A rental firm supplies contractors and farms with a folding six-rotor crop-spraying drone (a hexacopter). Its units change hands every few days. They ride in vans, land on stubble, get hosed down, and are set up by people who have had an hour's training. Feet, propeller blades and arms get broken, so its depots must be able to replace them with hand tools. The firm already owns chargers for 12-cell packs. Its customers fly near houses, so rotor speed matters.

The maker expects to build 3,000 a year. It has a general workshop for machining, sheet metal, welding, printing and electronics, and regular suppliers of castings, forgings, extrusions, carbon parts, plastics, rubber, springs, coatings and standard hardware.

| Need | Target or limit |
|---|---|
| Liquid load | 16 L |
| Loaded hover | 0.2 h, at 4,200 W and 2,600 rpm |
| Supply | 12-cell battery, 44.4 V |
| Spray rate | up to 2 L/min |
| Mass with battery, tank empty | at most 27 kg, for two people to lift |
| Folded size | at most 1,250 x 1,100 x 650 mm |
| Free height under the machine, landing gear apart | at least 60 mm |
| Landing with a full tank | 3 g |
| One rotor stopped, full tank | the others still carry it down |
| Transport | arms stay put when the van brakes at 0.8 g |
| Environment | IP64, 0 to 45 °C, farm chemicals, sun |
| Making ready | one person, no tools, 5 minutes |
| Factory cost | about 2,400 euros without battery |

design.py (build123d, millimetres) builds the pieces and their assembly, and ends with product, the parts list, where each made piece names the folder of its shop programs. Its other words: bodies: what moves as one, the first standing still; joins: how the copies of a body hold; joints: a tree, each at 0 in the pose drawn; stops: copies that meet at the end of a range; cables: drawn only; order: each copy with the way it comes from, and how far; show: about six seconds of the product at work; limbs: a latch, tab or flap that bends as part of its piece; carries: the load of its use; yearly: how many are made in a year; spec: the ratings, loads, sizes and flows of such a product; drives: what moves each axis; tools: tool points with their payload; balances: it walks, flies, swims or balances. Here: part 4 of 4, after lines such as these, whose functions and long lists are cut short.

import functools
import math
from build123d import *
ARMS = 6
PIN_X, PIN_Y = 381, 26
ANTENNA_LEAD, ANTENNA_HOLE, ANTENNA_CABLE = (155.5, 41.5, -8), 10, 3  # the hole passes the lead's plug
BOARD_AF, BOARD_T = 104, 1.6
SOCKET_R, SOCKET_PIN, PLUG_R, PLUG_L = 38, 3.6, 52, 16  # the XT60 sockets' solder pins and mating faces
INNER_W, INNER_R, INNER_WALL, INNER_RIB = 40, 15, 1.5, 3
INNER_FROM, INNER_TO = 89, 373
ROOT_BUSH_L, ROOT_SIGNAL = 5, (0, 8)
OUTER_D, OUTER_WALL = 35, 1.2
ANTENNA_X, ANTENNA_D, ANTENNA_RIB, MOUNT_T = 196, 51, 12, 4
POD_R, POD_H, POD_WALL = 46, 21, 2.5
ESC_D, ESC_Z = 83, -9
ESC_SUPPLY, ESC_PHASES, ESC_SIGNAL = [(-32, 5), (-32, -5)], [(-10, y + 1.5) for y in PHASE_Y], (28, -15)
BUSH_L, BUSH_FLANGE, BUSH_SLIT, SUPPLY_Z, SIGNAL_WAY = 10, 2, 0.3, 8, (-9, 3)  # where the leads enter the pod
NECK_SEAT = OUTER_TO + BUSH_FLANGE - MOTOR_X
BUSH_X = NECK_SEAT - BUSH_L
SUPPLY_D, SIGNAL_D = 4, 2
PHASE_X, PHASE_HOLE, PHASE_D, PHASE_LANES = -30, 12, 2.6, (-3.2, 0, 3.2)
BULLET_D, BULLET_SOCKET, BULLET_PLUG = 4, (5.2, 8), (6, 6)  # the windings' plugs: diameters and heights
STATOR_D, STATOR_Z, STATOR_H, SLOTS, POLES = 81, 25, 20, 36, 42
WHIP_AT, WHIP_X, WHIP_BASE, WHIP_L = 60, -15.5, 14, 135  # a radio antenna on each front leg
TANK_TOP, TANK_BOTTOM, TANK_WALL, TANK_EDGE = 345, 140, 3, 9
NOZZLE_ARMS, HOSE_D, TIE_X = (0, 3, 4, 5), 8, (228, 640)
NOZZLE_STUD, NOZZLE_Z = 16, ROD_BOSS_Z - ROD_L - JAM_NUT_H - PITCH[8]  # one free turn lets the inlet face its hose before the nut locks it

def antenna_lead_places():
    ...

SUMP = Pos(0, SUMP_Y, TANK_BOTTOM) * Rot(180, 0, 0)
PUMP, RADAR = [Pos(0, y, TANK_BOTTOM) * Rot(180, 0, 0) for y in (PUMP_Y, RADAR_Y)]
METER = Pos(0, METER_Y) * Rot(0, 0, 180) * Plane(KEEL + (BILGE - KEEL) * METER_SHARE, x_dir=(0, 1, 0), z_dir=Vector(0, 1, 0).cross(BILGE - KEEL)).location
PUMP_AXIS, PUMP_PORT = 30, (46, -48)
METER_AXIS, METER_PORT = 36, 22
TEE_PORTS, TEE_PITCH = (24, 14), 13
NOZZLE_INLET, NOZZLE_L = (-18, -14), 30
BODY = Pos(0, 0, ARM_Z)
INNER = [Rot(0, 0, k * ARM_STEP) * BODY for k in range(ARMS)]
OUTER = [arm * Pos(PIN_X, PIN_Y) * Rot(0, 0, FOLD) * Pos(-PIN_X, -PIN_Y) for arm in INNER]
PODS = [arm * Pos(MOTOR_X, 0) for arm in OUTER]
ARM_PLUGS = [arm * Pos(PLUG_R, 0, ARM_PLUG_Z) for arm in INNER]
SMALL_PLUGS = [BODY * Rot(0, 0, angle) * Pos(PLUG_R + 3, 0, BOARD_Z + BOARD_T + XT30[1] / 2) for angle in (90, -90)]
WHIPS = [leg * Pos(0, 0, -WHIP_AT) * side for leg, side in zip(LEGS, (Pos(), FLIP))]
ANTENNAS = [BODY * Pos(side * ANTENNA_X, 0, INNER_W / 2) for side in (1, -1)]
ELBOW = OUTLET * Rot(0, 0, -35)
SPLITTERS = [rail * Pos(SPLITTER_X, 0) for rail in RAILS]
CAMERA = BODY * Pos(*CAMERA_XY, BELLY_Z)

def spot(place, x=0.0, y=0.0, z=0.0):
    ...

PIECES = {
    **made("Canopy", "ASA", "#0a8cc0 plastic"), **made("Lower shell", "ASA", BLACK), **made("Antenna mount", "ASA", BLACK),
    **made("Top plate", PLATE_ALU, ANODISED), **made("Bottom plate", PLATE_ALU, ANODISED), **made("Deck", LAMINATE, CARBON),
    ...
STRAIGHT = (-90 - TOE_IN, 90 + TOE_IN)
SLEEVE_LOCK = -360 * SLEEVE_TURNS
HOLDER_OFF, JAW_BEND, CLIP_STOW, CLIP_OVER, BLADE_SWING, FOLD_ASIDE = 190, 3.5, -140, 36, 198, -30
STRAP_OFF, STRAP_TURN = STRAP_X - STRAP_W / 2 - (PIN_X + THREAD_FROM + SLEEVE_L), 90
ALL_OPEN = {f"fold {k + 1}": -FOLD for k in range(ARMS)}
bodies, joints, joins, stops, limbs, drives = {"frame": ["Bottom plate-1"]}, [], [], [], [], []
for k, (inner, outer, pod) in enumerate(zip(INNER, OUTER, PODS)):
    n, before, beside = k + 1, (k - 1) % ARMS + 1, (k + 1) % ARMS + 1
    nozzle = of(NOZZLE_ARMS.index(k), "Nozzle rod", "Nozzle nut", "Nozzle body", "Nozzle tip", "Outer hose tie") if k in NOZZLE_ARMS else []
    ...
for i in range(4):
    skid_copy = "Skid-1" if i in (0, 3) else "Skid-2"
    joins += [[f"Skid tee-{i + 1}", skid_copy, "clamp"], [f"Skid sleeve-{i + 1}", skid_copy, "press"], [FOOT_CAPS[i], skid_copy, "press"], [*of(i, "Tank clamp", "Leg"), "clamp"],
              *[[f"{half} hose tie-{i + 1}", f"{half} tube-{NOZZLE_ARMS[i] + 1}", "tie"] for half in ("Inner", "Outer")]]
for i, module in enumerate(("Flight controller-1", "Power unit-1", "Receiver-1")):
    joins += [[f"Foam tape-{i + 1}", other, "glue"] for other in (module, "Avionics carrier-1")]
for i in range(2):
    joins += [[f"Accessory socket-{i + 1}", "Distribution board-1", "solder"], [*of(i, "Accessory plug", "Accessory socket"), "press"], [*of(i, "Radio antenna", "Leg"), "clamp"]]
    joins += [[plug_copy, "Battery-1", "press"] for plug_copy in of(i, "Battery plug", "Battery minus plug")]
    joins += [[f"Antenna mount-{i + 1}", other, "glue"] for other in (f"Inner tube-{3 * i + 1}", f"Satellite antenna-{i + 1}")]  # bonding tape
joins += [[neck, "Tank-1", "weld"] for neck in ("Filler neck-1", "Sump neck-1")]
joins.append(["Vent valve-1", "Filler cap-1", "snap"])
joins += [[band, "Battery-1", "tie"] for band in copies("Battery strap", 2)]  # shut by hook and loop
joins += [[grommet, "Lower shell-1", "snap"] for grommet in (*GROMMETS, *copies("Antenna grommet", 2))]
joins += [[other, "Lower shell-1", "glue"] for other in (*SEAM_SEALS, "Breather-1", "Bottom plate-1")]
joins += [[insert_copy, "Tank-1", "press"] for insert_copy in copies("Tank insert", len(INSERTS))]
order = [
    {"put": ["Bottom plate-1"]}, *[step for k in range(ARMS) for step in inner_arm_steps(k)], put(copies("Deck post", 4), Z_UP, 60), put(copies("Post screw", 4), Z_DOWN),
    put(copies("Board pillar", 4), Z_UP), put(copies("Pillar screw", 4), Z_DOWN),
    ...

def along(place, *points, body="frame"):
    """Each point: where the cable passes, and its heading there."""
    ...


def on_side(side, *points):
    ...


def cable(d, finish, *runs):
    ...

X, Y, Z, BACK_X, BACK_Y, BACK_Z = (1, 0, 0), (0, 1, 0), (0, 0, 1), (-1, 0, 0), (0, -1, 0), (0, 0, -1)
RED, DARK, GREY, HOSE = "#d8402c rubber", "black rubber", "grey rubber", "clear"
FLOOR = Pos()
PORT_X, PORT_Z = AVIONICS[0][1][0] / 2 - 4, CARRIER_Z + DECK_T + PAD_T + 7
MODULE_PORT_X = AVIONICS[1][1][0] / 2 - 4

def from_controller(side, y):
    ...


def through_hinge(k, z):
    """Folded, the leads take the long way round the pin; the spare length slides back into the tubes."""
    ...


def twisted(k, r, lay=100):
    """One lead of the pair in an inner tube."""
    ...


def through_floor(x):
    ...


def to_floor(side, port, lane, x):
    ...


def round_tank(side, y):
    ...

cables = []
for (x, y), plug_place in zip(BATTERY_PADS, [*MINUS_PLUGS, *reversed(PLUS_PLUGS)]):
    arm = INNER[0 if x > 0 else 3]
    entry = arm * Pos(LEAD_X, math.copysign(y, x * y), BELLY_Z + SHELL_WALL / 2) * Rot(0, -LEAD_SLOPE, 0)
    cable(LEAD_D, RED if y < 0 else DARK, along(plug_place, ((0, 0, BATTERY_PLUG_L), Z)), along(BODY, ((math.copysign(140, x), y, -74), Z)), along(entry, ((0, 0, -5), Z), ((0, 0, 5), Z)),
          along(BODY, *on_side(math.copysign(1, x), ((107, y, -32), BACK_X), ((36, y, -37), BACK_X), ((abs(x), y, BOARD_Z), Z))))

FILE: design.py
for k, pod in enumerate(PODS):
    arm, top = f"arm {k + 1}", ESC_Z + BOARD_T
    for x, y in ESC_SUPPLY:  # plus and minus, in black braid
        cable(SUPPLY_D, DARK, along(ARM_PLUGS[k], ((PLUG_L, y, 0), X), ((60, y, 0), X)), twisted(k, math.copysign(SUPPLY_D / 2, y)), through_hinge(k, y),
              along(pod, ((BUSH_X - 4, y, SUPPLY_Z), X), ((NECK_SEAT, y, SUPPLY_Z), X), ((x, y, top), BACK_Z), body=arm))
    for (x, y), lane in zip(ESC_PHASES, PHASE_LANES):  # the windings' own ends, sleeved; a loop in each lets the halves lie 80 apart to be plugged
        s = math.copysign(1, lane)
        loop = [((15, 21 * s, 5), X), ((24, 12 * s, 7), (0, -s, 0.1)), ((15, lane, 9), BACK_X)] if lane else [((20, 0, -1), X), ((28, 0, 7), Z), ((20, 0, 15), BACK_X)]
        cable(PHASE_D, DARK, along(pod, ((x + BULLET_PLUG[0] / 2, y, top + BULLET_SOCKET[1] + BULLET_PLUG[1] / 2), X), *loop, ((PHASE_X + 9, lane, 9), BACK_X),
                                   *[((PHASE_X, lane, z), Z) for z in (POD_H - POD_WALL, STATOR_Z)], body=arm))
    side, end = (1 if k in (0, 1, 5) else -1), (0, 1, 1, 0, -1, -1)[k]
    cable(SIGNAL_D, GREY, from_controller(side, 12 * end), along(BODY, ((side * 39, end * 24, PORT_Z), (0, end, 0))) if end else [],
          along(INNER[k], *[((x, *ROOT_SIGNAL), X) for x in (INNER_FROM - BUSH_FLANGE, INNER_FROM + ROOT_BUSH_L, 270)]), through_hinge(k, 0),
          along(pod, ((BUSH_X - 4, *SIGNAL_WAY), X), ((BUSH_X + BUSH_L, *SIGNAL_WAY), X), ((-10, -7, 0), X), ((19, ESC_SIGNAL[1] + 1, 1), X), ((*ESC_SIGNAL, top), BACK_Z), body=arm))

for side, place, port in zip((1, -1), ANTENNAS, antenna_lead_places()):
    cable(ANTENNA_CABLE, DARK, from_controller(side, 3), along(BODY, *on_side(side, ((88, 34, 4), X), ((140, 34, ANTENNA_LEAD[2]), X))), along(BODY * port, ((0, 0, -5), Z), ((0, 0, 4), Z)),
          along(place, ((-side * 12, 58, -9), (side, 0, 1.5)), ((0, ANTENNA_D / 2 + 4, MOUNT_T + 5), BACK_Y)))

for y, colour in ((-2.5, RED), (2.5, DARK)):
    cable(2, colour, along(SMALL_PLUGS[1], ((PLUG_L, y, 0), X)),
          along(BODY, ((8 + y, -83, -2), (0.6, 0, 1)), ((25 + y, -68, 9), (1, 1, 0)), ((36 - y, -54, PORT_Z), Y), ((26, -45 - y, PORT_Z), BACK_X), ((MODULE_PORT_X, -45 - y, PORT_Z), BACK_X)))
for side, port, y in ((-1, -7, -36), (1, 9.6, 36)):  # power unit and receiver
    cable(2, GREY, from_controller(side, port), along(BODY, *on_side(side, ((42, (port + y) / 2, PORT_Z - 3), (0, y, 0)), ((27, y, PORT_Z), BACK_X), ((MODULE_PORT_X, y, PORT_Z), BACK_X))))

cable(2.5, DARK, to_floor(1, -4, 50, 8), along(CAMERA, ((-36, 2, -18), X), ((-13, 0, -18), X)))
for side, place in zip((1, -1), WHIPS):  # coax
    cable(2, DARK, along(BODY, *on_side(side, ((MODULE_PORT_X, 48, PORT_Z), X), ((25, 48, PORT_Z), X), ((33, 58, PORT_Z), Y), ((22, 80, PORT_Z), (-0.5, 1, 0)))), through_floor(side * 12),
          along(FLOOR, *on_side(side, ((40, 104, 402), X), ((88, 103, 398), X), ((99, 90, 395), BACK_Y), ((99, 50, 392), BACK_Y), ((109, 40, 391), X))), along(place, ((WHIP_X, -WHIP_BASE, 0), Y)))
cable(2.5, DARK, to_floor(-1, 6.4, 48, 4.5), round_tank(-1, 106), along(RADAR, ((-45, 0, 10), X), ((-25, 0, 10), X)))
cable(2.5, DARK, to_floor(-1, 9.4, 44, 8), round_tank(-1, 100), along(METER, ((-25, 36, 14), X), ((0, 11.5, 14), BACK_Y)))
cable(2.5, GREY, to_floor(1, 6.4, 46, 4.5), round_tank(1, 106), along(PUMP, ((50, 2, PUMP_AXIS), BACK_X), ((25, 2, PUMP_AXIS), BACK_X)))
cable(4, DARK, along(SMALL_PLUGS[0], ((PLUG_L, 0, 0), X), ((44, 0, 6), X)), through_floor(0), round_tank(1, 100), along(PUMP, ((50, 10, PUMP_AXIS), BACK_X), ((25, 10, PUMP_AXIS), BACK_X)))

# Liquid: tank, suction filter, elbow, pump, flow meter with its tee, a Y fitting on each rail, four nozzles
cable(12, HOSE, along(ELBOW, ((24, 0, 15), X)), along(PUMP, ((PUMP_PORT[0] + 38, PUMP_PORT[1] - 36, PUMP_AXIS + 12), (0, 1, -0.3)), ((*PUMP_PORT, PUMP_AXIS), BACK_X)))
cable(HOSE_D, HOSE, along(PUMP, *[((-PUMP_PORT[0] - x, PUMP_PORT[1], PUMP_AXIS), BACK_X) for x in (0, 25)]), along(METER, ((-METER_PORT, 0, METER_AXIS), X)))
for side, place, crossing in zip((1, -1), SPLITTERS, ([((0, -8, 78), X), ((127, -8, 128), (1, 0, 0.5))], [])):
    cable(HOSE_D, HOSE, along(METER, ((METER_PORT, -side * METER_PORT, METER_AXIS), (0, -side, 0))), along(FLOOR, *crossing, *on_side(side, ((186, -4, 178), (0.4, 0, 1)))), along(place, ((0, 0, -TEE_PORTS[0]), Z)))
for k, side, port in zip(NOZZLE_ARMS, (1, -1, -1, 1), (1, -1, 1, -1)):
    rise = [((160, 2, 420), Z)] if k % 3 == 0 else [((116, -62, 386), (-0.4, -1, 0.5))]
    under_inner, under_outer = -(INNER_W + HOSE_D) / 2, -(OUTER_D + HOSE_D) / 2
    cable(HOSE_D, HOSE, along(SPLITTERS[side < 0], *[((0, port * TEE_PITCH / 2, z), Z) for z in (TEE_PORTS[1], 80)]), along(FLOOR, *on_side(side, *rise)),
          along(INNER[k], ((200, 0, under_inner), X), ((TIE_X[0] + 10, 0, under_inner), X), ((PIN_X - 25, 0, -36), X)),
          along(OUTER[k], ((PIN_X + 25, 0, -36), X), ((495, 0, -34), X), ((TIE_X[1] - 10, 0, under_outer), X), ((TIE_X[1] + 10, 0, under_outer), X), body=f"arm {k + 1}"),
          along(PODS[k], ((NOZZLE_INLET[0], 0, NOZZLE_Z + NOZZLE_INLET[1]), X), body=f"arm {k + 1}"))


def every_arm(moves):
    return {name.format(k + 1): value for k in range(ARMS) for name, value in moves.items()}

product = {
    "name": "Folding hexacopter agricultural spraying drone, 16 L",
    "yearly": 3000,
    "pieces": PIECES, "bodies": bodies, "joins": joins, "joints": joints, "stops": stops, "limbs": limbs, "drives": drives, "cables": cables, "order": order,
    "tools": [{"on": "Tank-1", "at": [0, 50, TANK_BOTTOM], "payload_kg": 16}],
    "carries": [{"on": ["Tank-1"], "newtons": 157}],
    "balances": True,
    "show": [
        {"move": every_arm({"upper jaw {}": JAW_BEND, "lower jaw {}": JAW_BEND}), "seconds": 0.1},
        {"move": ALL_OPEN, "seconds": 1.5},
        {"move": every_arm({"upper jaw {}": 0, "lower jaw {}": 0, "lock {}": SLEEVE_LOCK, "clip {}": CLIP_STOW}), "seconds": 0.7},
        {"move": every_arm({"strap {}.slide": STRAP_OFF}), "seconds": 0.3},
        {"move": every_arm({"strap {}.turn": STRAP_TURN}), "seconds": 0.2},
        {"move": every_arm({"holder {}": HOLDER_OFF}), "seconds": 0.4},
        {"move": every_arm({"blade {}a": STRAIGHT[0], "blade {}b": STRAIGHT[1]}), "seconds": 0.8},
        {"move": {f"rotor {k + 1}": 1440 * (-1) ** k for k in range(ARMS)}, "seconds": 2.5, "steady": True},
    ],
    "spec": {"size": [1094, 990, 569], "grams": 25000, "volts": 44.4, "watts": 4740, "run_hours": 0.18, "ip": 64, "use": "outdoor", "celsius": [0, 45], "rpm": 2710,
             "flows": [{"of": "water", "bar": 0.03, "in": spot(SUMP, z=-20), "out": spot(ELBOW, 22, 0, 15), "bore": 5}]},
}
